**Background**

A builder of heavy six-axis industrial robots needs a servo motor with a toothed shaft end for the main axes. The teeth drive the axis's reducer directly. The same motor, complete with its teeth, is also sold as a spare.

**Goals**

- 25 N m continuously at 3,000 rpm in still air at 40 °C; 75 N m for 2 s; 4,000 rpm in short moves.
- Drive output: three phases, up to 450 V, 20 A continuous, 60 A for 2 s.
- Hold 45 N m without power. Release on 24 V DC with at most 2 A.
- Report shaft angle to the controller's input: 7 V, 10 kHz excitation, sine and cosine returns.
- At most 32 kg.
- Works cost below €1,200 at 3,000 motors a year.

**Constraints**

- Robot seat: 180 mm square, bore 95 H7 and 15 mm deep, four M10 screws on a 200 mm circle. The joint must hold gear oil, and a stuck motor must come off without levers.
- Room behind the seat: 200 × 200 mm, 275 mm deep.
- In front: a 46 mm passage up to 145 mm from the seat, and nothing beyond 215 mm.
- Reducer input: module 1, 23 teeth, 20°, meshing with three evenly spaced gears from 160 to 183 mm. The teeth's axis must lie within 0.15 mm of the seat bore's.
- The harness enters from one side. Its larger plug is 32 × 22 mm with six ways, its smaller 19 × 11 mm with eight. Its entry plate is a 68 × 36 mm oval with two M3 screws 52 mm apart. Spares ship with this opening closed.
- Surroundings: workshop dust and splashes.
- The maker is a motor works. It has no gear grinder, and one fitter closes each motor by hand, without sight of the inside.

## Design

## What the arm asks for

Rated power is 25 N m × 314 rad/s = 7.9 kW. At peak, the teeth carry 75 N m / 11.5 mm = 6.5 kN, or 2.2 kN at each of three meshes. Their radial forces cancel, so the bearings mainly carry the rotor. Length is the hard limit: motor, brake and angle sensor share 275 mm.

## Fitting everything into 275 mm

| Choice | Taken | Alternative | Why it loses |
|---|---|---|---|
| Rotor | Ten rows of magnets, 94 mm across, 90 mm core | Induction cage | The magnets need 25 / (2 × 0.000625 m³) = 20 kPa of shear. A closed induction motor gives about 10, so the core doubles and the motor grows from 250 to 340 mm |
| Winding | One coil per tooth, heads about 15 mm high | Overlapping coils, heads about 35 mm | Adds some 40 mm: about 290 mm |
| Brake | Round the rear bearing | Behind it | Fits, at about 270 mm, but lengthens shaft and housing for nothing |
| Teeth | Sleeve on the shaft | Cut on the shaft | A 428 mm shaft would have to be held by its short teeth while its bearing seats are ground |
| Body | Extruded frame between two castings | One long casting | Needs a deep core and a large die; the cost aim favours a sawn profile |

## Torque within the drive's current

The stator has 12 slots. Each tooth carries 54 turns of 1.4 mm wire, and each phase is two pairs of coils in parallel. The estimated torque constant is 1.6 N m/A hot, so 25 N m takes 16 A. Each wire carries 8 A / 1.54 mm² = 5.2 A/mm². Saturation raises the peak to an estimated 53 A.

Hot line voltage at 4,000 rpm is 1.6 / √3 × 419 = 387 V. Cold magnets raise it to an estimated 446 V, which leaves almost nothing below 450 V for the drop under load. Full peak torque is therefore not claimed at top speed, and field weakening or fewer turns must be settled before release.

Estimated losses are 365 W, and case and flange shed about 4.7 W/K. The case rises 365 / 4.7 = 78 K, to nearly 120 °C, and the winding reaches about 145 °C. Three thermistors trip at 155 °C. The stator is bonded into the frame to carry this heat out. Over 90 K the frame opens 164 × 1.1 × 10⁻⁵ × 90 = 0.16 mm round the steel; a bond or shrink fit that bears this must be worked out.

## True teeth without a gear grinder

The pinion is hobbed soft and case hardened, then held by its teeth while bore and shank are ground. It sits on a 24.99 mm shaft nose with 0.01 mm play, driven by an 8 × 7 × 40 key and drawn up by an M8 screw. With a form factor of 0.33, tooth bending at peak is 2,170 / (23 × 1 × 0.33) = 286 MPa, against some 430 MPa for case-hardened 16MnCr5; flank pressure must be worked out with the reducer's gears. The shaft's weakest driven section, the 21 mm core under the keyway, sees about 42 MPa in torsion.

## Bearings in a hot aluminium body

A 6209 locates the rotor in the front shield. A 6206 floats at the rear against a 120 N wave washer, because shaft and body grow differently. Over a 90 K rise, an aluminium seat would open 62 × 10⁻⁵ × 90 = 0.06 mm round that bearing, so it runs in a shrunk-in steel bush.

A sliding spigot at each end of the frame could shift 0.03 mm, and the rear bearing can shift up to 0.05 mm in its bush, whose grip eases with heat. That would be 0.11 mm at the rear, or about 0.12 mm at the teeth. The pilot's play in the robot's bore adds up to (95.035 − 94.97) / 2 = 0.03 mm. With the pinion's own fit that would make 0.16 mm, which is too much. Both spigots therefore grip the frame, by 0.01 to 0.07 mm on the diameter; that leaves 0.16 − 2 × 0.03 = 0.10 mm. Warmed by 40 K, the frame opens 162 × 2.3 × 10⁻⁵ × 40 = 0.15 mm and slides over them. Its screws are tightened once it has cooled, and hold it centred when it runs hotter than its neighbours. Whether the front bearing's fit in its seat, the squareness of the pinion's shoulder and both bearings' clearance stay within the other 0.05 mm, taken at the teeth, must still be measured. The front seat is bare aluminium and opens 85 × 10⁻⁵ × 90 = 0.08 mm; a loose bearing would move the teeth as far. The keeper must be shown to hold it, or a bush added.

## A brake with a bearing inside it

Six springs of 200 N clamp a disc lined on both sides: 1,200 N × 0.4 × 2 × 57 mm = 55 N m. The body's 76 mm bore fits over the rear bearing's housing. The disc's 65.6 mm bore passes over the 62 mm bearing, so the whole brake comes off with the rear housing.

The gap is 0.2 mm when new. The hot coil on low supply is estimated to pull across 0.5 mm, leaving 0.3 mm for wear.

## Getting three phases past the brake

Loose leads could be trapped by a fitter who cannot see them. Copper bars in a moulded carrier collect the coil ends instead. Three 9.5 × 1.2 mm tabs rise through a rigid tower, past a notch in the brake and through a window in the bearing wall. Plugs are fitted from the open rear. The controller's input calls for a resolver, which sits behind the rear bearing. The 38 × 25 mm outlet passes the larger plug, and an oval cover closes it on spares.

## Pieces and processes

| Piece | Material | Process and what it asks |
|---|---|---|
| Front shield, rear housing | Aluminium A356 | Gravity die cast; draft, then machined seats |
| Frame | Aluminium 6063-T6 | Extruded; constant section, three bores cut in one chucking |
| Rear cover | Aluminium A380 | Die cast; thin wall with draft |
| Stator and rotor sheets | M270-35A, M400-50A | Stamped; some 1.3 million a year repay progressive dies |
| Insulators, wedges, carrier, tower | PPS-GF40 | Injection moulded; draft and rounded inside corners |
| Slot liners | PPSU | Die cut and creased hot |
| Phase and star bars | Copper | Laser cut; phase bars bent |
| Shaft | 42CrMo4 | Turned; seats ground in one holding |
| Pinion | 16MnCr5 | Turned, hobbed, hardened, ground |
| Balance rings, bearing bush | Stainless 304, C45 | Turned |
| Brake body, armature, plate | S235 | Turned body; the others laser cut and ground |
| Brake hub, disc | C45, S355 | Hobbed; laser cut and broached |
| Brackets | S355 | Laser cut, bent |
| Gaskets | Foam | Die cut; covers close on 1 mm stops |
| Bearing keeper, resolver clamps, gland cover | S355, S355, aluminium 5052-H32 | Laser cut; clamps stamped |
| Brake linings, springs, spacers | Bakelite, spring steel, 11SMnPb30 | Pressed and faced; coiled; turned |
| Lead grommet, labels | Silicone, PET | Moulded; die cut |

Bearings, resolver, connectors, magnets, keys, seals, circlips and screws are bought. Leads have silicone or FEP insulation for 180 °C.

## Keeping oil in and dust out

A 3 mm O-ring seals the pilot. A fluororubber lip runs on the 40 mm shaft at up to 8.4 m/s. O-rings close both frame joints. The mounting holes are tapped M12: M10 screws pass through, and M12 screws jack a stuck motor off.

## Closing and servicing it

The wound stator is bonded into the frame. The balanced rotor, with brake hub and rear bearing, goes into the shield, and the warmed frame slides over it. The rear housing follows while the frame is warm, with its brake energised, so that the free disc finds the hub's chamfered teeth. To take the rear housing off again, the frame is warmed once more. Resolver, connectors and covers go on from outside. Pinion and shaft seal follow and can be changed from the front.

## Check against the brief

| Target | Verdict |
|---|---|
| 25 N m at 3,000 rpm, 40 °C | To be tested; about 10 K below the thermistors' trip, if the robot's seat stays at 40 °C, which its builder must confirm |
| 75 N m for 2 s; 4,000 rpm | To be tested; cold voltage is tight |
| 20 A and 60 A | To be tested; 16 and 53 A estimated |
| Hold 45 N m | To be tested; 55 N m new, about 50 worn, at friction 0.4 |
| 24 V, 2 A | Current met: 37 W / 24 V = 1.54 A; release to be tested at the worn gap |
| Angle signal | Met by the 7 V, 10 kHz resolver |
| 32 kg | Met: 28 kg estimated |
| Room behind | Met: 250 mm deep, 180.1 mm wide over the labels |
| Passage and front limit | Met: 40 mm shank; screw head ends at 193 mm |
| Seat and screws | Met: 180 mm flange, 94.97 × 13 mm pilot, 200 mm circle; M10 screws have just 0.2 mm play, so hole positions need tolerances |
| Removal without levers | To be tested; the M12 tips press on the rims of the seat's M10 holes and can spoil their threads, so the jacking threads must move beside them |
| Tooth data and mesh | Met: full depth from 159 mm, tip chamfer from 183.5 mm |
| Teeth within 0.15 mm | To be tested; spigots, bush, pilot and pinion add up to 0.10 mm, which leaves 0.05 mm for the front bearing's seat, the pinion's shoulder and both bearings' clearance; a hot, loose seat alone would take 0.08 mm |
| Oil, dust, splashes | To be tested |
| Harness and closed outlet | Met: 38 × 25 mm outlet, 68 × 36 mm cover, screws 52 mm apart |
| No gear grinder | Met: hobbed flanks stay unground |
| Blind closing | To be tested; a guide against the magnets' pull must be designed first |
| €1,200 | Not costed; served by the extruded frame, stamped sheets and bought resolver |

Open until the robot's builder answers: the flanks stay as hardened, with 0.1 mm backlash. The braked rotor can rock about 0.4° through spline and spacer play. The case becomes too hot to touch; a yellow hot-surface warning sits between the two labels on the frame, but the arm may need a guard too.

design.py (build123d, millimetres) builds the pieces and their assembly, and ends with product, the parts list, where each made piece names the folder of its shop programs. Its other words: bodies: what moves as one, the first standing still; joins: how the copies of a body hold; joints: a tree, each at 0 in the pose drawn; after: joints that move first; stops: copies that meet at the end of a range; springs: their two ends; cables: drawn only; order: each copy with the way it comes from, and how far; show: about six seconds of the product at work; part_of: the larger machine; in_place: wound, tied or threaded where it sits; yearly: how many are made in a year; spec: the ratings, loads, sizes and flows of such a product; drives: what moves each axis; tools: tool points with their payload; tolerances: datums, sizes and fits that matter, by piece. Part 1 of 3:

FILE: design.py
"""Main-axis servo motor of a heavy industrial robot: 25 N m, with holding brake, resolver and the reducer's input pinion.

Each piece is built with the shaft along its own z, the labelled side toward +X and the top toward +Y.
Names that end in _AT are stations along the shaft, measured from the flange face toward the pinion.
"""
import functools
import math

from build123d import *


# Fits, on the diameter
LOCATE = 0.03  # play of the pilot and of keyed seats
PINION_PLAY = 0.01  # H6/h5, both ground
SPIGOT_GRIP, SPIGOT_TOLERANCE = 0.04, 0.015  # the two spigots line up the bearings, and so aim the pinion; the frame is warmed to pass over them
BEARING_GRIP = 0.01  # k5
BOND = 0.06  # room for adhesive
LEAD_IN = 0.5
EDGE_BREAK, GROOVE_BREAK = 0.4, 0.2  # on the cut edges that a hand meets, and on those that an O-ring passes
CLEAR = {3: 3.4, 4: 4.5, 5: 5.5, 6: 6.6, 8: 9, 10: 11}  # holes that screws pass through
PITCH = {3: 0.5, 4: 0.7, 5: 0.8, 6: 1, 8: 1.25, 10: 1.5, 12: 1.75}

# Front shield
HALF = 90  # half the flange's width, and the shaft's height above the floor
FLANGE_T, FLANGE_FLAT, FLANGE_CORNER, FLANGE_R, FLANGE_DRAFT = 21, 49, 82, 15, 1.5
MOUNT_R, MOUNT_THREAD = 100, 12  # M10 screws pass through; the thread jacks the motor out
PILOT_D, PILOT_H = 95, 13  # h7, in the gearbox's bore
PILOT_RING, PILOT_CORD, PILOT_RING_AT, PILOT_GROOVE_D, PILOT_GROOVE_W = 90, 3, 7, 90.2, 4
RECESS_D, RECESS_AT = 77, 11
SEAL_BORE, SEAL_D, SEAL_W, SEAL_AT = 40, 62, 7, 2
TIE_R, TIE_ANGLE = 94.5, 60  # the screws that hold shield, frame and rear housing together
NOTCH_W, NOTCH_DEPTH = 18, 11
FRONT_BEARING, FRONT_BEARING_AT = (45, 85, 19), -24  # 6209
THROAT_D, THROAT_AT, RING_RELIEF_D = 60, -2.5, 76  # room for circlip and pliers
HUB_R, HUB_SHORT, POCKET_R, POCKET_AT, POCKET_DRAFT, POCKET_FILLET = 58, 0.2, 75, -12, 5, 3
SPIGOT_H = 5
KEEPER_D, KEEPER_T, KEEPER_SCREW_R, KEEPER_TAP = 118, 4, 51, 10

# Frame
FRAME_L, TUBE_R, LOBE, LOBE_R, ROOT_R, SEAM = 166, 91, 55, 5, 3, 0.8
FRAME_AT = -FLANGE_T
HOUSING_AT = FRAME_AT - FRAME_L
FRONT_BORE, REAR_BORE = 162, 165
JOINT_RING, JOINT_CORD, JOINT_GROOVE_W, JOINT_GROOVE_DEPTH = 170, 2, 2.7, 1.55
FRONT_TAP, REAR_TAP = 23, 20
DOWEL_D, DOWEL_L, FRONT_DOWEL_ANGLE, REAR_DOWEL_ANGLE, DOWEL_DEEP, DOWEL_ROOM = 5, 12, 30, 120, 7, 6
DOWEL_HOLE = DOWEL_D + 0.2  # in shield and rear housing: the dowel only clocks what the spigot centres
LABELS = {"Part label": (36, 52, -42), "Rating label": (50, 34, -136), "Warning label": (40, 40, -86)}  # length, height, station
LABEL_T = 0.1

# Rear housing and its covers
HOUSING_L, LUG_T, RELIEF_R, EDGE_R, OUTER_DRAFT = 56, 12, 7, 3, 0.7
HOUSING_WALL, ROOM_R, INNER_DRAFT, BOSS_DRAFT, CAST_R = 5, 2.5, 1.4, 4, 1.5
REAR_INSET = round(HOUSING_L * math.tan(math.radians(OUTER_DRAFT)), 2)
MOUTH_INSET = REAR_INSET + HOUSING_WALL
BRAKE_AT, FLOOR_AT, BRAKE_ROOM_R = -203, -208, 79  # the two faces of the bearing wall
BRAKE_PILOT_D, BRAKE_PILOT_AT, BRAKE_PILOT_PLAY = 76, -186, 0.07
REAR_BEARING, REAR_BEARING_AT = (30, 62, 16), -203  # 6206
BUSH_D, BUSH_L, BUSH_GRIP, BUSH_PLAY, BUSH_TOLERANCE = 68, 18, 0.1, 0.02, 0.01  # the floating bearing's steel seat, tight to 135 C at its loosest
BUSH_CLOSE, BRAKE_PILOT_SWELL = 0.07, 0.08  # the shrink fit closes the bush's bore and swells the pilot round it, so both are cut with this allowance
BUSH_BORE = REAR_BEARING[1] + BUSH_PLAY + BUSH_CLOSE
BUSH_AT = BRAKE_PILOT_AT - BUSH_L
BUSH_CORD, BUSH_GROOVE_W, BUSH_GROOVE_DEPTH = 1.5, 2.2, 1.2  # an O-ring keeps the outer ring from creeping
WAVE, SHIM, WAVE_ROOM_D = (52.3, 61.6, 0.7, 2.8), (50, 61.8, 1), 62.2  # bore, outside, sheet, working height
SHIM_AT = REAR_BEARING_AT - WAVE[3] - SHIM[2]
SHAFT_HOLE_D = 46
WINDOW, GROMMET_GRIP, GROMMET_LIP = (12, 49.5, 3.5), 0.3, 1.5  # the terminal tower's way through the bearing wall
LEAD_D, LEAD_HOLE_D, BRAKE_LEAD_R, BRAKE_LEAD_ANGLE, SLEEVE = 3.6, 6, 54, 140, (4, 4.8, 15)
COVER_BOSS, COVER_ANGLE, COVER_TAP, COVER_STOP_D = 10, 30, 14, 8.5
GASKET_T, GASKET_GAP = 1.5, 1  # both covers are screwed down on stops as high as the gap
COVER_AT = HOUSING_AT - HOUSING_L - GASKET_GAP
COVER_H, COVER_EAR_T, COVER_EAR_R, COVER_DRAFT = 6, 3, 7, 3
COVER_WALL = 2.5  # also between its hollow and the ears
GLAND_AT, GLAND_L, GLAND_W, GLAND_FACE = -221, 68, 36, 89.5
GLAND_T, GLAND_PLAY, GLAND_SCREW, GLAND_TAP, GLAND_STOP = 2.5, 0.8, 26, 5.5, (3.1, 6)
OUTLET = (38, 25, 3.5)  # passes the harness's power plug of 32 x 22
GLAND_RIB_X, GLAND_RIB_W = 76.5, 7  # the ribs keep the screws' holes blind
GLAND_SEAT = GLAND_FACE - GLAND_T - GASKET_GAP

# Stator: 12 slots
SHEET_T, SHEETS, STACK_AT = 0.35, 257, -44
STACK_L = SHEET_T * SHEETS
STACK_END = STACK_AT - STACK_L
STATOR_D, STATOR_BORE, SLOTS, TOOTH_W, SLOT_TOP, SLOT_FLOOR = 164, 96, 12, 14, 51, 73
SLOT_MOUTH = 4  # the winding needle, 3 wide, has this much room from the bore down to the slot's floor
TAB_ANGLE, TAB_W, TAB_H, TAB_PLAY = 45, 6, 1.2, 0.4
POST_R, POST_ANGLES, PEG_D, PEG_H, POST_D, POST_H, POST_HOLE, POST_DEEP = 77, (30, 150, 210, 330), 4, 3, 6.4, 16, 2.5, 12.5
PEG = (PEG_D - 0.2, 2.4)  # oval, long round the axis: three of them centre the insulator and leave it free to shrink
INSULATOR_D, INSULATOR_T, CHEEK_T, MOULD_DRAFT = 161, 3, 1.6, 0.75
CHEEKS = [(49.8, 16, 12), (74.6, 26, POST_H)]  # distance from the axis, width and height of the walls that hold each coil's head
CROWN_R, CROWN_HOLLOW = 3, (18, 9, 3.5)  # the wire bends round twice its own diameter
CROWN_H = INSULATOR_T + CROWN_R
LINER_T, LINER_R, LINER_PLAY, LIP_R, LIP_GAP = 0.25, 1, 0.03, 0.3, 4.4
LINER_L = STACK_L + 2 * INSULATOR_T
WEDGE_T, WEDGE_W, WEDGE_L, WEDGE_PLAY, BLADE_T, BLADE_H, BLADE_ROOT_R = 1, 11.6, 104, 0.05, (1.6, 1.2), 20, 0.7
WEDGE_R = SLOT_TOP + LINER_PLAY + LINER_T + WEDGE_PLAY
WIRE_D, COIL_ROWS = 1.4, [(52.5, 4.6), (70.5, 9.4), (72, 4.4)]  # distance from the axis, and the winding's build there
COIL_WINDOW = TOOTH_W + 2 * LINER_T + 0.15
PTC_D, PTC_L, PTC_R, PTC_LEAD_D = 2.5, 9, 56, 1
PTC_BEADS = {120: 1, 180: 1, 240: -1}  # one in each phase, on a coil next to the star point: its tooth, and the way round that its leads point

# Bus bars and the terminal tower. Each phase has two opposite pairs of neighbouring coils in parallel.
BAR_W, BAR_T, BAR_PITCH, BAR_HOLE, BAR_END = 4, 1.2, 6, 1.7, 2  # each bar runs BAR_END degrees past its last hole
BAR_R = {name: 47 + BAR_PITCH * k for k, name in enumerate(("star", "U", "V", "W"))}
BAR_TAILS = {"star": (-120, -60, 0, 60, 120, 180), "U": (30, 210), "V": (-90, 90), "W": (-30, 150)}  # the teeth whose coils end on it
CARRIER_T, RIB_T, RIB_H, CARRIER_HOLE, TAIL_HOLE = 1.5, 1.5, 3, 3.2, 2.4
CARRIER_AT = STACK_END - POST_H
BAR_AT = CARRIER_AT - CARRIER_T
TERMINAL_W, TERMINAL_L, TERMINAL_CHAMFER, TERMINAL_PLAY, TERMINAL_Y = 9.5, 58.5, 1, 0.3, {"U": -8.5, "V": 4, "W": 16.5}  # flat tabs DIN 46244, 9.5 x 1.2
TOWER_X, TOWER, TOWER_H, TOWER_DRAFT, TOWER_EAR = -69.75, (10.5, 48, 2.8), 61.5, 0.5, (7, 3)
TOWER_FILLET, MOUTH_R, CELL_R = 0.75, 0.8, 1.2  # inside corners, of half the wall or more
CELL, SENSOR_CELL, SENSOR_Y, SENSOR_HOLE = (7.5, 11), (7.5, 7), -18.75, 4  # depth and width at the tower's foot
MOUTH, SENSOR_MOUTH, MOUTH_DEPTH, MOUTH_FLOOR_T, MOUTH_KEY = (6.6, 10.8), (6.6, 6.6), 14, 2, 1.4
MOUTH_AT = BAR_AT - TOWER_H + MOUTH_DEPTH
PHASE_PLUG_L, SENSOR_PLUG, SENSOR_SEAT = 22, (4.4, 4.4, 15), 6

# Rotor: 10 poles
CORE_SHEET_T, CORE_SHEETS = 0.5, 180
CORE_L = CORE_SHEET_T * CORE_SHEETS
CORE_END = STACK_AT - CORE_L
POLES, CORE_R, CORE_BORE, MAGNET_SEAT, MAGNET_W, MAGNET_R, BAND_T = 10, 43.5, 50, 41, 22, 46.5, 0.5
MAGNET_L, MAGNETS_IN_ROW = 14.7, 6  # short, coated magnets keep eddy currents small; a row ends short of both balance rings
CORE_HOLE_R, CORE_HOLE_D = 32.5, 6
BALANCE_D, BALANCE_T = 92, 6
CORE_NUT, CORE_TAKE_UP = (45, 1.5, 65, 10, 6), 2  # KM9: thread, pitch, outside, thickness, slots; it follows the stack's height
CORE_SEAT_END = CORE_END - BALANCE_T + CORE_TAKE_UP
CORE_KEYWAY_W, CORE_KEYWAY_DEPTH = 6, 2.4

# Pinion
ROTOR_ANGLE = 173  # where its side hole points
PINION_AT, SHANK_D, SHANK_END, NECK_AT, TIP_AT, TIP_CHAMFER = 10, 40, 137, 144, 185, 1.5
MODULE, TEETH, BACKLASH = 1, 23, 0.1
TEETH_FROM, HOB_D = 159, 42  # the gaps have their full depth from here on, and fade into the neck along the hob's arc
NECK_D = MODULE * (TEETH + 2)
SIDE_HOLE_D, SIDE_HOLE_AT = 10, 67
NOSE_D, NOSE_END, PINION_BORE_END, NOSE_TAP = 25, 60, 73, 23
PINION_KEY, PINION_KEY_AT = (8, 7, 40, 4), 35  # DIN 6885: width, height, length, depth in the shaft
HUB_KEYWAY = 3.3  # DIN 6885

# Brake
BRAKE_D, BRAKE_BODY_T, ARMATURE_T, DISC_T, LINING_T, PLATE_T = 152, 27, 7.6, 2.8, 1.5, 5.6
AIR_GAP = 0.2  # new; at 155 C and 21.6 V the coil still pulls across 0.5
ARMATURE_AT = BRAKE_AT + BRAKE_BODY_T + AIR_GAP
DISC_AT = ARMATURE_AT + ARMATURE_T + LINING_T
PLATE_AT = DISC_AT + DISC_T + LINING_T
COIL_GROOVE, COIL_DEPTH, COIL_H, BRAKE_LEAD_HOLE = (95, 122), 20, 19.5, 5
BRAKE_SCREW_R, BRAKE_SCREWS, SPACER_D, SPACER_PLAY, BRAKE_TAP, COUNTERBORE = 68.5, (45, 135, 225, 315), 10, 0.15, 13, (10, 6)
BYPASS_X, BYPASS_W, BYPASS_R = -63.5, 54, 6  # where the brake passes the terminal tower
GAP_SHIM = (5.1, 10, 0.5)  # made up in steps of 0.05 to set the air gap, after the linings are run in
SPACER_L, SPACER_EDGE = PLATE_AT - GAP_SHIM[2] - BRAKE_AT - BRAKE_BODY_T, 0.3
SPRINGS, SPRING_ANGLE, SPRING_D, SPRING_WIRE, SPRING_COILS, SPRING_POCKET, SPRING_DEPTH = 6, 30, 10, 2, 7, 10.5, 22
SPRING_FITTED, SPRING_FREE = SPRING_DEPTH + AIR_GAP, 26.6  # 200 N each: 55 N m at a friction of 0.4
PLATE_BORE, LINING_BORE = 76, 104
DISC_D = 2 * BRAKE_SCREW_R - SPACER_D - 2  # it clears the spacers wherever they sit on their screws, and they keep it near the axis until it finds the hub
SPLINE_MODULE, SPLINE_TEETH, SPLINE_PLAY, SPLINE_LEAD_IN = 2, 34, 0.15, 2  # the disc passes over the rear bearing
HUB_BORE, HUB_L, HUB_AT, HUB_KEY = 35, 24, -178, (10, 8, 20, 5)

# Resolver, connectors and earth
RESOLVER_AT, RESOLVER_D, RESOLVER_STEP_D, RESOLVER_L, RESOLVER_STEP = -211, 52.4, 48, 26, 12
RESOLVER_BORE, RESOLVER_ROTOR_D, RESOLVER_GAP = 17, 32, 0.4
RESOLVER_KEY, RESOLVER_KEYWAY = (5, 5, 12, 3), 2.3  # DIN 6885, in line with the keyway that clocks the magnets
CLAMP_AT, CLAMP_R, CLAMP_T, CLAMP_W, CLAMP_TOE, CLAMP_BOSS_D, CLAMP_TAP = RESOLVER_AT - RESOLVER_STEP, 31, 3, 10, 1.5, 8, 8
RESOLVER_PROUD = 0.12  # of its seat, so that each clamp bears on it with the toe and on the housing with the heel
NEST_AT = CLAMP_AT + RESOLVER_PROUD
RESOLVER_NUT = (15, 1, 25, 5, 4)  # KM2
PAD_D, PAD_H, EARTH_SPOT, EARTH_ANGLE = 9, 3, (-52, 0), 90
BRACKET_T, BRACKET_W, BRACKET_H, BRACKET_FOOT, BRACKET_SCREW_X, BRACKET_SCREW_Y = 2, 42, 34, 24, 18, 8
BRACKET_X, BRACKET_Y, PLUG_HEIGHT, PLUG_PLAY = -18, 54, 19, 0.3  # 46 is free in front of each socket's mouth
BRACKET_AT = FLOOR_AT - PAD_H
POWER_PLUG, SIGNAL_PLUG = (32, 22, 3, 10), (19, 11, 4, 4.2)  # width, height, ways in each of two rows, pitch
PLUG_BACK, PLUG_FRONT = 18, 12

# Shaft: each step's diameter, and the stations at its shoulder and at its outer end
COLLAR_D, COLLAR_END, SHAFT_END = 54, STACK_AT + BALANCE_T, -243
FRONT_STEPS = [
    (FRONT_BEARING[0] + BEARING_GRIP, FRONT_BEARING_AT, 0),
    (SEAL_BORE, 0, PINION_AT),
    (NOSE_D - PINION_PLAY, PINION_AT, NOSE_END),
]
REAR_STEPS = [
    (CORE_BORE, COLLAR_END, CORE_SEAT_END),
    (CORE_NUT[0], CORE_SEAT_END, HUB_AT + HUB_L),
    (HUB_BORE - LOCATE, HUB_AT + HUB_L, REAR_BEARING_AT + REAR_BEARING[2]),
    (REAR_BEARING[0] + BEARING_GRIP, REAR_BEARING_AT + REAR_BEARING[2], REAR_BEARING_AT - 4.5),
    (22, REAR_BEARING_AT - 4.5, RESOLVER_AT),
    (RESOLVER_BORE - LOCATE, RESOLVER_AT, RESOLVER_AT - RESOLVER_L + 2),
    (RESOLVER_NUT[0], RESOLVER_AT - RESOLVER_L + 2, SHAFT_END),
]
CIRCLIPS = {45: (1.75, 42.5, 6.7, 4.7, 2.5, 5, 5.6), 35: (1.5, 33, 5.6, 3.9, 2.5, 5, 5), 30: (1.5, 28.6, 5, 3.5, 2, 4, 4.2)}  # DIN 471
CIRCLIP_AT = {45: FRONT_BEARING_AT + FRONT_BEARING[2], 35: HUB_AT - CIRCLIPS[35][0], 30: REAR_BEARING_AT - CIRCLIPS[30][0]}
RELIEF_W, RELIEF_DEPTH, CENTRE_D = 2, 0.3, 5
SHAFT_THREADS = [(CORE_NUT, REAR_STEPS[1]), (RESOLVER_NUT, REAR_STEPS[-1])]
GROUND_STEPS = [*FRONT_STEPS, *(REAR_STEPS[k] for k in (0, 2, 3, 5))]
SHAFT_GROOVES = [  # floor diameter, rear wall, width
    *[(round(d) - 2 * RELIEF_DEPTH, shoulder if end > shoulder else shoulder - RELIEF_W, RELIEF_W) for d, shoulder, end in GROUND_STEPS],
    *[(CIRCLIPS[d][1], at - 0.1 * (at < COLLAR_END), CIRCLIPS[d][0] + 0.1) for d, at in CIRCLIP_AT.items()],
    *[(d - 1.6 * pitch, shoulder - 2 * pitch, 2 * pitch) for (d, pitch, *_), (_, shoulder, _) in SHAFT_THREADS],
]


def tan(degrees):
    return math.tan(math.radians(degrees))


def polar(r, degrees):
    return r * math.cos(math.radians(degrees)), r * math.sin(math.radians(degrees))


def half_section(*points):
    """The (radius, z) outline of a turned shape; a third number rounds that corner."""
    with BuildSketch() as section:
        Polygon(*[p[:2] for p in points], align=None)
        for p in points:
            if len(p) > 2:
                fillet(section.vertices().sort_by_distance((*p[:2], 0))[0], p[2])
    return Plane.XZ * section.sketch


def ring_section(bore, outside, z0, z1, edge=0.0):
    """Half section of a ring, with its four edges chamfered."""
    a, b = bore / 2, outside / 2
    if not edge:
        return half_section((a, z0), (b, z0), (b, z1), (a, z1))
    return half_section((a + edge, z0), (b - edge, z0), (b, z0 + edge), (b, z1 - edge), (b - edge, z1), (a + edge, z1), (a, z1 - edge), (a, z0 + edge))


def drilled_depth(thread, depth):
    return depth + 3 * PITCH[thread]


@functools.cache
def tapped_hole(thread, depth):
    """A blind thread that runs down from z = 0, with the tap drill's hole and point below it."""
    core, deep = round(thread - PITCH[thread] + 0.01, 1) / 2, drilled_depth(thread, depth)
    with BuildPart() as hole:
        revolve(half_section((0, 0), (thread / 2, 0), (thread / 2, -depth), (core, -depth), (core, -deep), (0, -deep - core / tan(70))), Axis.Z)
    return hole.part


@functools.cache
def dowel_hole(d, depth):
    with BuildPart() as hole:
        revolve(half_section((0, 0), (d / 2, 0), (d / 2, -depth), (d / 2 - 0.1, -depth), (d / 2 - 0.1, -depth - 1), (0, -depth - 1 - (d / 2 - 0.1) / tan(70))), Axis.Z)
    return hole.part


def four_lobes(corners):
    """Four lobes joined by arcs about the axis; corners gives (x, y, radius) round the lobe on +X."""
    lobes = [[Vector(x, y).rotate(Axis.Z, 90 * k) for x, y, _ in corners] for k in range(4)]
    with BuildSketch() as outline:
        with BuildLine():
            for lobe, following in zip(lobes, lobes[1:] + lobes[:1]):
                Polyline(*lobe)
                RadiusArc(lobe[-1], following[0], -lobe[-1].length)
        make_face()
        for k, (_, _, radius) in enumerate(corners):
            fillet([outline.vertices().sort_by_distance(lobe[k])[0] for lobe in lobes], radius)
    return outline.sketch


def frame_outline(inset=0.0):
    flat, side = HALF - inset, LOBE - inset
    root = math.sqrt((TUBE_R - inset) ** 2 - side**2)
    return four_lobes([(root, -side, ROOT_R + inset), (flat, -side, LOBE_R - inset), (flat, side, LOBE_R - inset), (root, side, ROOT_R + inset)])


def housing_outline(inset=0.0, hollow=None, boss_w=COVER_BOSS):
    """The frame's section with each lobe cut back round a screw's head. With hollow, the radius of
    its corners, it is the room inside, which leaves out the bosses of the cover's screws."""
    across, along = polar(TIE_R, TIE_ANGLE)
    r, flat, side, floor, wall = TUBE_R - inset, HALF - inset, LOBE - inset, along - RELIEF_R - inset, across - RELIEF_R - inset
    edge = hollow or EDGE_R - inset
    corners = [(floor, -math.sqrt(r**2 - floor**2), edge), (floor, -wall, RELIEF_R + inset - 1), (flat, -wall, edge)]
    if hollow:
        side -= boss_w
        return four_lobes([*corners, (flat, side, hollow), (math.sqrt(r**2 - side**2), side, inset)])
    return four_lobes([*corners, (flat, side, LOBE_R - inset), (math.sqrt(r**2 - side**2), side, ROOT_R + inset)])


def drafted(outline, z0, z1, degrees, inset=0.0):
    """The two ends of a prism that narrows from z0 to z1; outline(inset) gives its section."""
    return [Plane.XY.offset(z0) * outline(inset), Plane.XY.offset(z1) * outline(inset + abs(z1 - z0) * tan(degrees))]


def compartment_outline(inset, boss_w=COVER_BOSS):
    return housing_outline(inset, ROOM_R + MOUTH_INSET - inset, boss_w)


def tooth_gap(module, teeth, backlash, root, tip):
    """One gap of an involute gear of 20 degrees, centred on +X, between two radii."""
    pitch = module * teeth / 2
    base = pitch * math.cos(math.radians(20))

    def flank(r, side):
        pressure = math.acos(min(base / r, 1))
        half = (math.pi * module / 2 + backlash) / (2 * pitch) - (tan(20) - math.radians(20)) + math.tan(pressure) - pressure
        return polar(r, side * math.degrees(half))

    with BuildSketch() as gap:
        with BuildLine():
            for side in (1, -1):
                ThreePointArc(flank(root, side), flank((root + tip) / 2, side), flank(tip, side))
            Line(flank(root, 1), flank(root, -1))
            Line(flank(tip, 1), flank(tip, -1))
        make_face()
    return gap.sketch


# ---------------------------------------------------------------- housing


def flange_outline():
    corners = [Vector(*p).rotate(Axis.Z, 90 * k) for k in range(4) for p in ((HALF, -FLANGE_FLAT), (HALF, FLANGE_FLAT), (FLANGE_CORNER, FLANGE_CORNER))]
    with BuildSketch() as outline:
        Polygon(*corners, align=None)
        fillet(outline.vertices().sort_by_distance((0, 0, 0))[-4:], FLANGE_R)
    return outline.sketch


def shield_pocket(top):
    """The cast hollow between the bearing's hub and the spigot."""
    lean = (POCKET_AT - top) * tan(POCKET_DRAFT)
    inner, outer = HUB_R + 1, POCKET_R - 1
    return half_section((inner - lean, top), (inner, POCKET_AT, POCKET_FILLET), (outer, POCKET_AT, POCKET_FILLET), (outer + lean, top))


def shield_outside():
    """Spigot and pilot, from the rear to the front."""
    spigot, pilot, back = (FRONT_BORE + SPIGOT_GRIP) / 2, (PILOT_D - LOCATE) / 2, FRAME_AT - SPIGOT_H
    return [(spigot - LEAD_IN, back), (spigot, back + LEAD_IN), (spigot, FRAME_AT)], [(pilot, 0), (pilot, PILOT_H - 1), (pilot - 1, PILOT_H)]


def shield_inside():
    """The bearing's seat from the rear, and the seal's from the front."""
    seat, shoulder, hub = FRONT_BEARING[1] / 2, FRONT_BEARING_AT + FRONT_BEARING[2], FRONT_BEARING_AT + HUB_SHORT
    rear = [(seat + LEAD_IN, hub), (seat, hub + LEAD_IN), (seat, shoulder), (RING_RELIEF_D / 2, shoulder), (RING_RELIEF_D / 2, THROAT_AT), (THROAT_D / 2, THROAT_AT)]
    front = [(RECESS_D / 2 + EDGE_BREAK, PILOT_H), (RECESS_D / 2, PILOT_H - EDGE_BREAK), (RECESS_D / 2, RECESS_AT),
             (SEAL_D / 2 + LEAD_IN, RECESS_AT), (SEAL_D / 2, RECESS_AT - 1.5), (SEAL_D / 2, SEAL_AT), (THROAT_D / 2, SEAL_AT)]
    return rear, front


def notch_outline():
    """The notches for the screws' heads, open to the flats."""
    across, along = polar(TIE_R, TIE_ANGLE)
    with BuildSketch() as notches:
        with PolarLocations(0, 4):
            with Locations((across, along + NOTCH_W / 2)):
                SlotCenterToCenter(NOTCH_W, NOTCH_W, rotation=90)
    return notches.sketch


def make_front_shield():
    (spigot, pilot), (rear, front) = shield_outside(), shield_inside()
    back, hub = FRAME_AT - SPIGOT_H, FRONT_BEARING_AT + HUB_SHORT
    with BuildPart() as shield:
        extrude(Plane.XY.offset(FRAME_AT) * flange_outline(), FLANGE_T, taper=FLANGE_DRAFT)
        with PolarLocations(MOUNT_R, 4, 45):
            Hole(MOUNT_THREAD / 2)
        extrude(notch_outline(), -NOTCH_DEPTH, mode=Mode.SUBTRACT)
        back_edges, *_, face_edges = shield.edges().filter_by(Plane.XY).group_by(Axis.Z)
        notch_mouths = [edge for edge in shield.edges(Select.LAST) if max(abs(edge.center().X), abs(edge.center().Y)) > HALF - 3 and edge not in face_edges]
        chamfer([*back_edges, *face_edges, *notch_mouths], EDGE_BREAK)
        revolve(half_section((0, hub), (HUB_R + 4, hub), (HUB_R + 4, back), *spigot, *pilot, (0, PILOT_H)), Axis.Z)
        revolve(shield_pocket(back - 1), Axis.Z, mode=Mode.SUBTRACT)
        revolve(half_section((0, hub), *rear, *front[::-1], (0, PILOT_H)), Axis.Z, mode=Mode.SUBTRACT)
        revolve(ring_section(PILOT_GROOVE_D, PILOT_D + 1, PILOT_RING_AT - PILOT_GROOVE_W / 2, PILOT_RING_AT + PILOT_GROOVE_W / 2), Axis.Z, mode=Mode.SUBTRACT)
        chamfer(shield.edges(Select.LAST).filter_by(GeomType.CIRCLE).group_by(SortBy.RADIUS)[-1].filter_by_position(Axis.Z, 1, PILOT_H - 2), GROOVE_BREAK)
        with PolarLocations(TIE_R, 4, TIE_ANGLE):
            Hole(CLEAR[10] / 2)
        with Locations(*[Pos(*polar(KEEPER_SCREW_R, 45 + 90 * k), hub) * Rot(X=180) for k in range(4)]):
            add(tapped_hole(5, KEEPER_TAP), mode=Mode.SUBTRACT)
        with Locations(Pos(*polar(TIE_R, FRONT_DOWEL_ANGLE), FRAME_AT) * Rot(X=180)):
            add(dowel_hole(DOWEL_HOLE, DOWEL_ROOM), mode=Mode.SUBTRACT)
    return shield.part


def frame_bore():
    """From the rear end: the way in for the stator, its seat, and the shoulder that it stops on."""
    rear, seat, front = REAR_BORE / 2, (STATOR_D + BOND) / 2, FRONT_BORE / 2
    mouth, shoulder = STACK_END - FRAME_AT - 3, STACK_AT - FRAME_AT
    return [(rear + LEAD_IN, -FRAME_L), (rear, LEAD_IN - FRAME_L), (rear, mouth), (seat, mouth + 2), (seat, shoulder), (front, shoulder), (front, 0)]


def stator_tab(play=0.0):
    """The laminations' tab; with play, the extruded groove that clocks the stator and keeps it from turning."""
    with BuildSketch() as tab:
        with PolarLocations(STATOR_D / 2 - 2, 1, TAB_ANGLE):
            RectangleRounded(2 * (2 + TAB_H + play), TAB_W + play, 0.5)
    return tab.sketch


def make_frame():
    groove = JOINT_RING + JOINT_CORD
    with BuildPart() as frame:
        extrude(frame_outline(), -FRAME_L)
        chamfer(frame.faces().sort_by(Axis.Z)[-1].edges(), SEAM)
        chamfer(frame.faces().sort_by(Axis.Z)[0].edges(), EDGE_BREAK)
        revolve(half_section((0, -FRAME_L), *frame_bore()[:-1], (FRONT_BORE / 2, -LEAD_IN), (FRONT_BORE / 2 + LEAD_IN, 0), (0, 0)), Axis.Z, mode=Mode.SUBTRACT)
        extrude(stator_tab(TAB_PLAY), -FRAME_L, mode=Mode.SUBTRACT)
        for z in (-JOINT_GROOVE_DEPTH, -FRAME_L):
            revolve(ring_section(groove - JOINT_GROOVE_W, groove + JOINT_GROOVE_W, z, z + JOINT_GROOVE_DEPTH), Axis.Z, mode=Mode.SUBTRACT)
        for end, thread, depth, dowel_angle in ((Location(), 10, FRONT_TAP, FRONT_DOWEL_ANGLE), (Pos(Z=-FRAME_L) * Rot(X=180), 8, REAR_TAP, REAR_DOWEL_ANGLE)):
            with Locations(*[Pos(*polar(TIE_R, TIE_ANGLE + 90 * k)) * end for k in range(4)]):
                add(tapped_hole(thread, depth), mode=Mode.SUBTRACT)
            with Locations(Pos(*polar(TIE_R, dowel_angle)) * end):
                add(dowel_hole(DOWEL_D, DOWEL_DEEP), mode=Mode.SUBTRACT)
    return frame.part


def in_housing(station):
    """The rear housing's own z: its joint face lies at 0."""
    return station - HOUSING_AT


BRACKET_SCREWS = [(BRACKET_X + BRACKET_SCREW_X, side * BRACKET_Y + way * BRACKET_SCREW_Y) for side in (1, -1) for way in (1, -1)]


def boss(d, z0, z1):
    """Half section of a cast boss that is d across at its top, z1."""
    return half_section((0, z0), (d / 2 + abs(z1 - z0) * tan(BOSS_DRAFT), z0), (d / 2, z1), (0, z1))


@functools.cache
def housing_room():
    """The compartment behind the bearing wall, less the hub and the bosses that stand in it."""
    floor, clamps = in_housing(FLOOR_AT), in_housing(NEST_AT)
    hub, nest = WAVE_ROOM_D / 2 + HOUSING_WALL, RESOLVER_D / 2 + HOUSING_WALL - 1
    with BuildPart() as room:
        loft(drafted(compartment_outline, -HOUSING_L, floor, INNER_DRAFT, MOUTH_INSET), ruled=True)
        fillet(room.faces().sort_by(Axis.Z)[-1].edges(), CAST_R)
        revolve(half_section((0, clamps), (nest, clamps), (nest + 0.5, floor - PAD_H, CAST_R), (hub, floor - PAD_H, 1), (hub + 0.3, floor, CAST_R),
                             (hub + 3, floor), (hub + 3, 0), (0, 0)), Axis.Z, mode=Mode.SUBTRACT)
        for d, top, spots in (
            (CLAMP_BOSS_D, clamps, [polar(CLAMP_R, 120 * k) for k in range(3)]),
            (PAD_D, floor - PAD_H, [*BRACKET_SCREWS, EARTH_SPOT]),
        ):
            post = Solid.revolve(boss(d, floor + 1, top).face(), 360, Axis.Z)
            with Locations(*spots):
                add(post, mode=Mode.SUBTRACT)
        rib_h = floor + 1 - in_housing(GLAND_AT) + GLAND_RIB_W / 2 + 0.5
        lean = rib_h * tan(INNER_DRAFT)
        with BuildSketch(Plane.XY.offset(floor + 1)):
            with Locations((HALF, GLAND_SCREW), (HALF, -GLAND_SCREW)):
                SlotOverall(2 * (HALF - GLAND_RIB_X + lean), GLAND_RIB_W + 2 * lean)
        extrude(amount=-rib_h, taper=INNER_DRAFT, mode=Mode.SUBTRACT)
    return room.part


@functools.cache
def housing_outside():
    """The rear housing's outer body: the frame's section for the lugs, then the relieved one."""
    with BuildPart() as body:
        loft(drafted(frame_outline, 0, -LUG_T, OUTER_DRAFT), ruled=True)
        loft(drafted(housing_outline, -LUG_T, -HOUSING_L, OUTER_DRAFT, LUG_T * tan(OUTER_DRAFT)), ruled=True)
    return body.part


def housing_front():
    """The joint side, from the spigot's root inward: spigot, room for the brake, the brake's pilot, the bores of bush and wave washer."""
    spigot, pilot, seat, washer = (REAR_BORE + SPIGOT_GRIP) / 2, (BRAKE_PILOT_D - BRAKE_PILOT_PLAY - BRAKE_PILOT_SWELL) / 2, BUSH_D / 2, WAVE_ROOM_D / 2
    wall, nose, bush, shim = in_housing(BRAKE_AT), in_housing(BRAKE_PILOT_AT), in_housing(BUSH_AT), in_housing(SHIM_AT)
    return ([(spigot, 0), (spigot, SPIGOT_H - LEAD_IN), (spigot - LEAD_IN, SPIGOT_H)],
            [(BRAKE_ROOM_R, SPIGOT_H), (BRAKE_ROOM_R, wall), (pilot, wall), (pilot, nose - LEAD_IN), (pilot - LEAD_IN, nose)],
            [(seat + LEAD_IN, nose), (seat, nose - LEAD_IN), (seat, bush), (washer, bush), (washer, shim), (SHAFT_HOLE_D / 2, shim)])


def resolver_seat():
    seat, top, floor = (RESOLVER_D + LOCATE) / 2, in_housing(NEST_AT), in_housing(RESOLVER_AT)
    return [(SHAFT_HOLE_D / 2, floor), (seat, floor), (seat, top + LEAD_IN), (seat + LEAD_IN, top)]


def grown(rectangle, by):
    """A rounded rectangle's (length, width, radius), with that much more all round."""
    length, width, radius = rectangle
    return length + 2 * by, width + 2 * by, radius + by


def make_rear_housing():
    spigot, well, bore = housing_front()
    floor, gland = in_housing(FLOOR_AT), Plane.YZ.offset(GLAND_SEAT).shift_origin((GLAND_SEAT, 0, in_housing(GLAND_AT)))
    from_rear = Rot(X=180)
    with BuildPart() as housing:
        add(housing_outside())
        rear_face, *_, joint_face = housing.faces().sort_by(Axis.Z)
        chamfer(rear_face.edges() + joint_face.edges(), EDGE_BREAK)
        add(housing_room(), mode=Mode.SUBTRACT)
        revolve(half_section(*spigot, (0, SPIGOT_H), (0, 0)), Axis.Z)
        revolve(half_section((0, SPIGOT_H), *well, *bore, *resolver_seat(), (0, in_housing(NEST_AT))), Axis.Z, mode=Mode.SUBTRACT)
        with BuildSketch():
            with Locations((TOWER_X, 0)):
                RectangleRounded(*WINDOW)
            with Locations(polar(BRAKE_LEAD_R, BRAKE_LEAD_ANGLE)):
                Circle(LEAD_HOLE_D / 2)
            with Locations(*[polar(BRAKE_SCREW_R, a) for a in BRAKE_SCREWS]):
                Circle(CLEAR[6] / 2)
            with PolarLocations(TIE_R, 4, TIE_ANGLE):
                Circle(CLEAR[8] / 2)
        extrude(amount=floor - 0.5, mode=Mode.SUBTRACT)
        with BuildSketch(Plane.XY.offset(floor - PAD_H)):
            with Locations(*BRACKET_SCREWS, EARTH_SPOT):
                Circle(4 / 2)  # M4, tapped through
        extrude(amount=PAD_H + BRAKE_AT - FLOOR_AT, mode=Mode.SUBTRACT)
        with Locations(*[Pos(*polar(CLAMP_R, 120 * k), in_housing(NEST_AT)) * from_rear for k in range(3)]):
            add(tapped_hole(3, CLAMP_TAP), mode=Mode.SUBTRACT)
        with Locations(*[Pos(*polar(TIE_R, COVER_ANGLE + 90 * k), -HOUSING_L) * from_rear for k in range(4)]):
            add(tapped_hole(5, COVER_TAP), mode=Mode.SUBTRACT)
        with Locations(polar(TIE_R, REAR_DOWEL_ANGLE)):
            add(dowel_hole(DOWEL_HOLE, DOWEL_ROOM), mode=Mode.SUBTRACT)
        with BuildSketch(gland):  # the cable outlet and its cover's recess
            SlotOverall(GLAND_L + GLAND_PLAY, GLAND_W + GLAND_PLAY)
        extrude(amount=HALF - GLAND_SEAT, mode=Mode.SUBTRACT)
        chamfer(housing.edges(Select.LAST).filter_by(lambda edge: edge.bounding_box().min.X > GLAND_SEAT + 1), EDGE_BREAK)
        with BuildSketch(gland):
            RectangleRounded(*OUTLET)
        extrude(amount=-HOUSING_WALL, mode=Mode.SUBTRACT)
        with Locations(*[gland.location * Pos(X=side * GLAND_SCREW) for side in (1, -1)]):
            add(tapped_hole(3, GLAND_TAP), mode=Mode.SUBTRACT)
    return housing.part


BUSH_RING_AT = REAR_BEARING_AT + REAR_BEARING[2] / 2


def make_bearing_bush():
    """Its inner end lies at z = 0; bore and outside have the sizes that they are turned to, before the bush is shrunk in."""
    bore, middle = BUSH_BORE, BUSH_RING_AT - BUSH_AT
    with BuildPart() as bush:
        revolve(ring_section(bore, BUSH_D + BUSH_GRIP, 0, BUSH_L, LEAD_IN), Axis.Z)
        revolve(ring_section(bore - 1, bore + 2 * BUSH_GROOVE_DEPTH, middle - BUSH_GROOVE_W / 2, middle + BUSH_GROOVE_W / 2), Axis.Z, mode=Mode.SUBTRACT)
    return bush.part


def make_lead_grommet():
    """Its lip lies on z = 0. It steadies the terminal tower in its window, and keeps the brake's dust from the resolver."""
    with BuildPart() as grommet:
        with BuildSketch():
            RectangleRounded(*grown(WINDOW, GROMMET_GRIP / 2))
        extrude(amount=FLOOR_AT - BRAKE_AT + LEAD_IN)
        chamfer(grommet.faces().sort_by(Axis.Z)[0].edges(), LEAD_IN)
        with BuildSketch():
            RectangleRounded(*grown(WINDOW, GROMMET_LIP))
        extrude(amount=GROMMET_LIP)
        with BuildSketch():
            RectangleRounded(*grown(TOWER, (FLOOR_AT - BAR_AT) * tan(TOWER_DRAFT) - GROMMET_GRIP / 2))
        extrude(amount=BRAKE_AT - FLOOR_AT, both=True, mode=Mode.SUBTRACT)
    return grommet.part


def cover_hollow():
    with BuildPart() as hollow:
        loft(drafted(functools.partial(compartment_outline, boss_w=COVER_BOSS + COVER_WALL / 2), 0, COVER_WALL - COVER_H, 2 * COVER_DRAFT, MOUTH_INSET), ruled=True)
        fillet(hollow.faces().sort_by(Axis.Z)[0].edges(), 1)
    return hollow.part


def make_rear_cover():
    """Its sealing face lies at z = 0."""
    ear_x, ear_y = polar(TIE_R, COVER_ANGLE)
    lean = (COVER_H - COVER_EAR_T) * tan(COVER_DRAFT)
    with BuildPart() as ear:
        for z, grow in ((-COVER_EAR_T, 0), (-COVER_H, lean)):
            with BuildSketch(Plane.XY.offset(z)):
                with Locations((ear_x + 10 - COVER_EAR_R, ear_y + 10 - COVER_EAR_R)):
                    RectangleRounded(20 + 2 * grow, 20 + 2 * grow, COVER_EAR_R - 1 + grow)
        loft(ruled=True)
    with BuildPart() as cover:
        loft(drafted(housing_outline, 0, -COVER_H, COVER_DRAFT, REAR_INSET), ruled=True)
        fillet(cover.faces().sort_by(Axis.Z)[0].edges(), 1.2)
        add(cover_hollow(), mode=Mode.SUBTRACT)
        with PolarLocations(0, 4):
            add(ear.part, mode=Mode.SUBTRACT)
        with PolarLocations(TIE_R, 4, COVER_ANGLE):
            Cylinder(COVER_STOP_D / 2, GASKET_GAP, align=(Align.CENTER, Align.CENTER, Align.MIN))  # bare: they earth the cover
            Hole(CLEAR[5] / 2)
    return cover.part


def make_cover_gasket():
    clear = COVER_STOP_D / 2 + 0.25
    with BuildPart() as gasket:
        with BuildSketch():
            add(housing_outline(REAR_INSET + 0.3))
            add(compartment_outline(MOUTH_INSET), mode=Mode.SUBTRACT)
            with PolarLocations(0, 4):  # it passes inside the screws
                with Locations(Vector(polar(TIE_R, COVER_ANGLE)) - Vector(clear, clear)):
                    RectangleRounded(20, 20, clear, align=(Align.MIN, Align.MIN), mode=Mode.SUBTRACT)
        extrude(amount=GASKET_T)
    return gasket.part


def make_gland_cover():
    """It blanks the outlet of the spare motor; the robot's harness brings its own gland plate for this seat, gasket and screws."""
    with BuildPart() as cover:
        with BuildSketch():
            SlotOverall(GLAND_L, GLAND_W)
        extrude(amount=GLAND_T)
        with Locations((GLAND_SCREW, 0, GLAND_T), (-GLAND_SCREW, 0, GLAND_T)):
            CounterSinkHole(CLEAR[3] / 2, SUNK_HEAD / 2, counter_sink_angle=90)
    return cover.part


def make_gland_gasket():
    with BuildPart() as gasket:
        with BuildSketch():
            SlotOverall(GLAND_L, GLAND_W)
            RectangleRounded(*OUTLET, mode=Mode.SUBTRACT)
            with Locations((GLAND_SCREW, 0), (-GLAND_SCREW, 0)):
                Circle(GLAND_STOP[1] / 2, mode=Mode.SUBTRACT)
        extrude(amount=GASKET_T)
    return gasket.part


def label(name):
    with BuildPart() as film:
        with BuildSketch():
            RectangleRounded(LABELS[name][1], LABELS[name][0], 2)
        extrude(amount=LABEL_T)
    return film.part


def make_part_label():
    return label("Part label")


def make_rating_label():
    return label("Rating label")


def make_warning_label():
    """It bears the sign for a hot surface."""
    return label("Warning label")


def make_bearing_keeper():
    with BuildPart() as keeper:
        with BuildSketch():
            Circle(KEEPER_D / 2)
            Circle(RING_RELIEF_D / 2, mode=Mode.SUBTRACT)
            with PolarLocations(KEEPER_SCREW_R, 4, 45):
                Circle(CLEAR[5] / 2, mode=Mode.SUBTRACT)
        extrude(amount=KEEPER_T)
    return keeper.part


# ---------------------------------------------------------------- stator

HALF_PITCH = 180 / SLOTS


def slot_half_width(r, lining=0.0):
    return r * tan(HALF_PITCH) - (TOOTH_W / 2 + lining) / math.cos(math.radians(HALF_PITCH))


def slot_corners():
    """One slot, centred on +X, as (x, y, radius); its mouth reaches into the bore."""
    upper = [(STATOR_BORE / 2 - 2, SLOT_MOUTH / 2, 0), (SLOT_TOP, SLOT_MOUTH / 2, 0.5), (SLOT_TOP, slot_half_width(SLOT_TOP), 0.3), (SLOT_FLOOR, slot_half_width(SLOT_FLOOR), LINER_R)]
    return [(x, -y, r) for x, y, r in upper] + upper[::-1]


def rounded_polygon(corners):
    with BuildSketch() as outline:
        Polygon(*[c[:2] for c in corners], align=None)
        for x, y, r in corners:
            if r:
                fillet(outline.vertices().sort_by_distance((x, y, 0))[0], r)
    return outline.sketch


def slotted_ring(outside, bore):
    with BuildSketch() as ring:
        Circle(outside / 2)
        Circle(bore / 2, mode=Mode.SUBTRACT)
        with PolarLocations(0, SLOTS, HALF_PITCH):
            add(rounded_polygon(slot_corners()), mode=Mode.SUBTRACT)
    return ring.sketch


def make_stator_lamination():
    with BuildPart() as lamination:
        with BuildSketch():
            add(slotted_ring(STATOR_D, STATOR_BORE))
            add(stator_tab())
            with PolarLocations(POST_R, 3, 60):
                Circle(PEG_D / 2, mode=Mode.SUBTRACT)  # for the stacking pins, then the insulators' pegs
        extrude(amount=SHEET_T)
    return lamination.part


def crown_hollows():
    """What is cored out under the crowns, from the side that lies on the stack."""
    with BuildPart() as hollows:
        with BuildSketch():
            with PolarLocations((SLOT_TOP + SLOT_FLOOR) / 2, SLOTS):
                RectangleRounded(*CROWN_HOLLOW[:2], 1.5)
        extrude(amount=CROWN_HOLLOW[2], taper=2 * MOULD_DRAFT)
    return hollows.part


def make_end_insulator():
    """It lies on the stack at z = 0. A round crown on each tooth carries the coil's head; the posts carry the bus carrier."""
    half, posts = TOOTH_W / 2, [polar(POST_R, a) for a in POST_ANGLES]
    section = rounded_polygon([(-half, 0, 0), (half, 0, 0), (half, CROWN_H, CROWN_R), (-half, CROWN_H, CROWN_R)])
    crown = extrude(Plane.YZ.offset(CHEEKS[0][0]) * section, CHEEKS[1][0] - CHEEKS[0][0])
    with BuildPart() as insulator:
        extrude(slotted_ring(INSULATOR_D, STATOR_BORE + 1), INSULATOR_T)
        with PolarLocations(0, SLOTS):
            add(crown)
        for r, width, height in CHEEKS:
            with BuildSketch(Plane.XY.offset(INSULATOR_T)):
                with PolarLocations(r, SLOTS):
                    Rectangle(CHEEK_T, width)
            extrude(amount=height - INSULATOR_T, taper=MOULD_DRAFT)
        with BuildSketch(Plane.XY.offset(INSULATOR_T)):
            with Locations(*posts):
                Circle(POST_D / 2)
        extrude(amount=POST_H - INSULATOR_T, taper=MOULD_DRAFT)
        with BuildSketch(Plane.XY.offset(POST_H)):
            with Locations(*posts):
                Circle(POST_HOLE / 2)
        extrude(amount=-POST_DEEP, taper=MOULD_DRAFT, mode=Mode.SUBTRACT)
        with BuildSketch():
            with PolarLocations(POST_R, 3, 60):
                SlotOverall(*PEG, rotation=90)
        extrude(amount=-PEG_H, taper=2 * MOULD_DRAFT)
        add(crown_hollows(), mode=Mode.SUBTRACT)
    return insulator.part


def liner_path(lining):
    """The liner at that distance from the iron, in the slot's coordinates: a U whose lips turn in under the teeth's tips."""
    top, floor = SLOT_TOP + lining, SLOT_FLOOR - lining
    half = [(top, LIP_GAP / 2), (top, slot_half_width(top, lining)), (floor, slot_half_width(floor, lining))]
    return half + [(x, -y) for x, y in half[::-1]]


def make_slot_liner():
    outer, inner = liner_path(LINER_PLAY), liner_path(LINER_PLAY + LINER_T)
    radii = (0, LIP_R, LINER_R, LINER_R, LIP_R, 0)
    corners = [(x - SLOT_FLOOR, y, r and r + LINER_T) for (x, y), r in zip(outer, radii)] + [(x - SLOT_FLOOR, y, r) for (x, y), r in zip(inner, radii)][::-1]
    with BuildPart() as liner:
        extrude(rounded_polygon(corners), LINER_L / 2, both=True)
    return liner.part


def make_slot_wedge():
    """A T: its head, on z = 0, laps the liner's lips, and its blade stands between the slot's two coils."""
    root, tip = BLADE_T
    with BuildPart() as wedge:
        with BuildSketch():
            RectangleRounded(WEDGE_L, WEDGE_W, 1.5)
        extrude(amount=WEDGE_T)
        for z, length, thick in ((WEDGE_T, WEDGE_L - 2, root), (WEDGE_T + BLADE_H, WEDGE_L - 5, tip)):
            with BuildSketch(Plane.XY.offset(z)):
                Rectangle(length, thick)
        loft(ruled=True)
        fillet(wedge.faces().filter_by(Plane.XY).sort_by(Axis.Z)[1].inner_wires()[0].edges(), BLADE_ROOT_R)
    return wedge.part


def make_stator_coil():
    """Wound round the tooth on +X and its two crowns, with the middle of the stack at z = 0."""
    long, start = STACK_L + 2 * CROWN_H, COIL_ROWS[0][0]
    window = (COIL_WINDOW, long, CROWN_R)
    with BuildPart() as coil:
        for r, build in COIL_ROWS:
            with BuildSketch(Plane.YZ.offset(r - start)):
                RectangleRounded(*grown(window, build))
        loft(ruled=True)
        with BuildSketch(Plane.YZ):
            RectangleRounded(*window)
        extrude(amount=COIL_ROWS[-1][0] - start, mode=Mode.SUBTRACT)
    return coil.part


HEAD_SLOPE = (COIL_ROWS[1][1] - COIL_ROWS[0][1]) / (COIL_ROWS[1][0] - COIL_ROWS[0][0])


def coil_head(r):
    """The station of the rear head's top, at that distance from the axis."""
    return STACK_END - CROWN_H - COIL_ROWS[0][1] - (r - COIL_ROWS[0][0]) * HEAD_SLOPE

def bar_foot(phase, play=0.0, end=TOWER_X + 1.5 * BAR_T):
    """The strip from a phase's ring out to the bend of its tab."""
    with BuildSketch() as foot:
        with Locations((0, TERMINAL_Y[phase])):
            Rectangle(-end, TERMINAL_W + play, align=(Align.MAX, Align.CENTER))
        Circle(BAR_R[phase] - BAR_W / 2, mode=Mode.SUBTRACT)
    return foot.sketch


def bar_outline(name):
    """What lies flat in the carrier: an arc with a hole for each coil's end, and a phase's foot."""
    r, tails = BAR_R[name], BAR_TAILS[name]
    angles = [tails[0] - BAR_END, tails[-1] + BAR_END]
    if name in TERMINAL_Y:
        angles.append(180 - math.degrees(math.asin(TERMINAL_Y[name] / r)))
    first, last = min(angles), max(angles)
    with BuildSketch() as outline:
        with BuildLine():
            for edge in (r - BAR_W / 2, r + BAR_W / 2):
                CenterArc((0, 0), edge, first, last - first)
            for angle in (first, last):
                Line(polar(r - BAR_W / 2, angle), polar(r + BAR_W / 2, angle))
        make_face()
        if name in TERMINAL_Y:
            add(bar_foot(name))
        with Locations(*[polar(r, a) for a in tails]):
            Circle(BAR_HOLE / 2, mode=Mode.SUBTRACT)
    return outline.sketch


def phase_bar(phase):
    """It lies on the carrier at z = 0, and its tab rises rearward through the tower."""
    t, outer = BAR_T, TOWER_X - BAR_T / 2
    profile = [(outer, 0, 2 * t), (outer + 3 * t, 0, 0), (outer + 3 * t, -t, 0), (outer + t, -t, t), (outer + t, -TERMINAL_L, 0), (outer, -TERMINAL_L, 0)]
    with BuildPart() as bar:
        extrude(bar_outline(phase), t, dir=(0, 0, -1))
        extrude(Plane.XZ.offset(-TERMINAL_Y[phase]) * rounded_polygon(profile), TERMINAL_W / 2, both=True)
        chamfer(bar.faces().sort_by(Axis.Z)[0].edges().filter_by(Axis.X), TERMINAL_CHAMFER)
    return bar.part


def make_phase_bar_u():
    return phase_bar("U")


def make_phase_bar_v():
    return phase_bar("V")


def make_phase_bar_w():
    return phase_bar("W")


def make_star_bar():
    with BuildPart() as bar:
        extrude(bar_outline("star"), BAR_T)
    return bar.part


def make_bus_carrier():
    """It lies on the insulator's posts and cheeks at z = 0; ribs on its rear face keep the four bars apart."""
    ribs = [BAR_R["star"] + BAR_PITCH * (k - 0.5) for k in range(len(BAR_R) + 1)]
    with BuildPart() as carrier:
        with BuildSketch():
            Circle(INSULATOR_D / 2)
            Circle(ribs[0] - RIB_T / 2, mode=Mode.SUBTRACT)
            with Locations(*[polar(POST_R, a) for a in POST_ANGLES]):
                Circle(CARRIER_HOLE / 2, mode=Mode.SUBTRACT)
            with Locations(*[polar(BAR_R[name], a) for name, tails in BAR_TAILS.items() for a in tails]):
                Circle(TAIL_HOLE / 2, mode=Mode.SUBTRACT)
            with Locations((TOWER_X, SENSOR_Y)):
                Circle(SENSOR_HOLE / 2, mode=Mode.SUBTRACT)
        extrude(amount=-CARRIER_T)
        with BuildSketch(Plane.XY.offset(-CARRIER_T)):
            for r in ribs[::-1]:
                Circle(r + RIB_T / 2)
                Circle(r - RIB_T / 2, mode=Mode.SUBTRACT)
            for phase in TERMINAL_Y:
                add(bar_foot(phase, 2 * TERMINAL_PLAY, TOWER_X), mode=Mode.SUBTRACT)
            with Locations((TOWER_X, 0)):
                Rectangle(TOWER[0] + 6 * TERMINAL_PLAY, TOWER[1] + 6 * TERMINAL_PLAY, mode=Mode.SUBTRACT)
        extrude(amount=-RIB_H)
    return carrier.part


TERMINAL_SPOTS = [(0, y) for y in TERMINAL_Y.values()]


def tower_cells():
    """The tower's hollows that open toward its foot: a cell for each tab and one for the thermistors' leads, and notches over the bars' feet."""
    with BuildPart() as cells:
        with BuildSketch():
            with Locations(*TERMINAL_SPOTS):
                RectangleRounded(*CELL, CELL_R)
            with Locations((0, SENSOR_Y)):
                RectangleRounded(*SENSOR_CELL, CELL_R)
        extrude(amount=MOUTH_DEPTH + MOUTH_FLOOR_T - TOWER_H, taper=TOWER_DRAFT)
        fillet(cells.edges().group_by(Axis.Z)[0], TOWER_FILLET)
        with BuildSketch():
            with Locations(*TERMINAL_SPOTS):
                Rectangle(TOWER[0] / 2 + 1, TERMINAL_W + TERMINAL_PLAY, align=(Align.MIN, Align.CENTER))
        extrude(amount=-BAR_T)
    return cells.part


def mouth_outline(play=0.0):
    """The three sockets for the phase plug; a rib in each keys it."""
    with BuildSketch() as mouths:
        with Locations(*TERMINAL_SPOTS):
            Rectangle(MOUTH[0] - play, MOUTH[1] - play)
            with Locations((MOUTH[0] / 2, MOUTH[1] / 4)):
                Circle((MOUTH_KEY + play) / 2, mode=Mode.SUBTRACT)
        fillet(mouths.vertices(), MOUTH_R - play / 2)
    return mouths.sketch


def tower_mouths():
    """The tower's hollows that open toward the rear cover, for the phase plug and the thermistors' socket."""
    with BuildPart() as mouths:
        with BuildSketch(Plane.XY.offset(MOUTH_DEPTH - TOWER_H)):
            add(mouth_outline())
            with Locations((0, SENSOR_Y)):
                RectangleRounded(*SENSOR_MOUTH, MOUTH_R)
        extrude(amount=-MOUTH_DEPTH, taper=-TOWER_DRAFT)
        fillet(mouths.edges().group_by(Axis.Z)[-1], TOWER_FILLET)
    return mouths.part


def make_terminal_tower():
    """It stands on the carrier at z = 0, shrouds the three tabs on their way past the brake, and ends as their socket under the rear cover."""
    floor, ears = MOUTH_DEPTH - TOWER_H, [Vector(polar(POST_R, a)) - Vector(TOWER_X, 0) for a in POST_ANGLES[1:3]]
    with BuildPart() as tower:
        with BuildSketch():
            RectangleRounded(*TOWER)
        extrude(amount=-TOWER_H, taper=TOWER_DRAFT)
        with BuildSketch():
            for ear in ears:
                root = Vector(0, math.copysign(TOWER[1] / 2 - TOWER_EAR[0] / 2, ear.Y))
                SlotCenterPoint((root + ear) / 2, ear, TOWER_EAR[0])
            with Locations(*ears):
                Circle(CARRIER_HOLE / 2, mode=Mode.SUBTRACT)
        extrude(amount=-TOWER_EAR[1])
        fillet(tower.edges(Select.NEW).filter_by_position(Axis.Z, -TOWER_EAR[1] - 0.1, -TOWER_EAR[1] + 0.1), TOWER_FILLET)
        add(tower_cells(), mode=Mode.SUBTRACT)
        add(tower_mouths(), mode=Mode.SUBTRACT)
        with BuildSketch(Plane.XY.offset(floor - TOWER_FILLET)):
            with Locations(*TERMINAL_SPOTS):
                Rectangle(BAR_T + TERMINAL_PLAY, TERMINAL_W + TERMINAL_PLAY)
            with Locations((0, SENSOR_Y)):
                Circle(SENSOR_HOLE / 2)
        extrude(amount=MOUTH_FLOOR_T + 2 * TOWER_FILLET, mode=Mode.SUBTRACT)
    return tower.part


def make_phase_plug():
    """Its nose lies at z = 0; each of its contacts grips a tab."""
    first, *_, last = TERMINAL_Y.values()
    with BuildPart() as plug:
        extrude(mouth_outline(TERMINAL_PLAY), PHASE_PLUG_L, dir=(0, 0, -1))
        chamfer(plug.edges().group_by(Axis.Z)[-1], EDGE_BREAK)
        with BuildSketch(Plane.XY.offset(-PHASE_PLUG_L)):
            with Locations((0, (first + last) / 2)):
                RectangleRounded(MOUTH[0] + 2, last - first + MOUTH[1] + 1, 1)
        extrude(amount=PHASE_PLUG_L - MOUTH_DEPTH - LEAD_IN)
        with BuildSketch():
            with Locations(*TERMINAL_SPOTS):
                Rectangle(BAR_T, TERMINAL_W)
        extrude(amount=-MOUTH_DEPTH, mode=Mode.SUBTRACT)
    return plug.part


def sensor_plug_outline():
    with BuildSketch() as outline:
        Rectangle(*SENSOR_PLUG[:2])
        chamfer(outline.vertices().sort_by_distance((*SENSOR_PLUG[:2], 0))[0], 1)  # the key
    return outline.sketch


def make_thermistor_socket():
    with BuildPart() as socket:
        with BuildSketch():
            RectangleRounded(SENSOR_MOUTH[0] - BOND, SENSOR_MOUTH[1] - BOND, MOUTH_R)
        extrude(amount=-MOUTH_DEPTH)
        chamfer(socket.edges().group_by(Axis.Z)[-1], LEAD_IN)
        extrude(Plane.XY.offset(-SENSOR_SEAT) * sensor_plug_outline(), MOUTH_DEPTH, dir=(0, 0, -1), mode=Mode.SUBTRACT)
    return socket.part


def make_thermistor_plug():
    with BuildPart() as plug:
        extrude(sensor_plug_outline(), SENSOR_PLUG[2], dir=(0, 0, -1))
    return plug.part


def make_thermistor():
    with BuildPart() as bead:
        Cylinder(PTC_D / 2, PTC_L, rotation=(0, 90, 0), align=(Align.CENTER, Align.CENTER, Align.MIN))
        fillet(bead.edges().filter_by(GeomType.CIRCLE).sort_by(Axis.X)[0], 1)
    return bead.part


# ---------------------------------------------------------------- rotor


def step_outline(steps):
    """(radius, z) along the steps, from the collar outward, with a lead-in at each end."""
    points = []
    for d, shoulder, end in steps:
        points += [(d / 2, shoulder), (d / 2, end - math.copysign(LEAD_IN, end - shoulder)), (d / 2 - LEAD_IN, end)]
    return points


def key_slot(key, station):
    """A keyway's outline on a plane whose x runs along the shaft."""
    with BuildSketch() as slot:
        with Locations((station, 0)):
            SlotOverall(key[2], key[0])
    return slot.sketch


def along_shaft(r):
    return Plane((r, 0, 0), x_dir=(0, 0, 1), z_dir=(1, 0, 0))


CORE_KEYWAY = (CORE_KEYWAY_W, 0, STACK_AT - CORE_SEAT_END + 1.5 * CORE_KEYWAY_W, CORE_KEYWAY_DEPTH)  # open at the rear, where the laminations go on
KEYWAYS = [  # key, station of its middle, diameter of the shaft there
    (PINION_KEY, PINION_KEY_AT, NOSE_D),
    (HUB_KEY, HUB_AT + HUB_L / 2 - 1, HUB_BORE),
    (RESOLVER_KEY, RESOLVER_AT - RESOLVER_STEP, RESOLVER_BORE),
    (CORE_KEYWAY, STACK_AT + CORE_KEYWAY_W / 2 - CORE_KEYWAY[2] / 2, CORE_BORE),
]
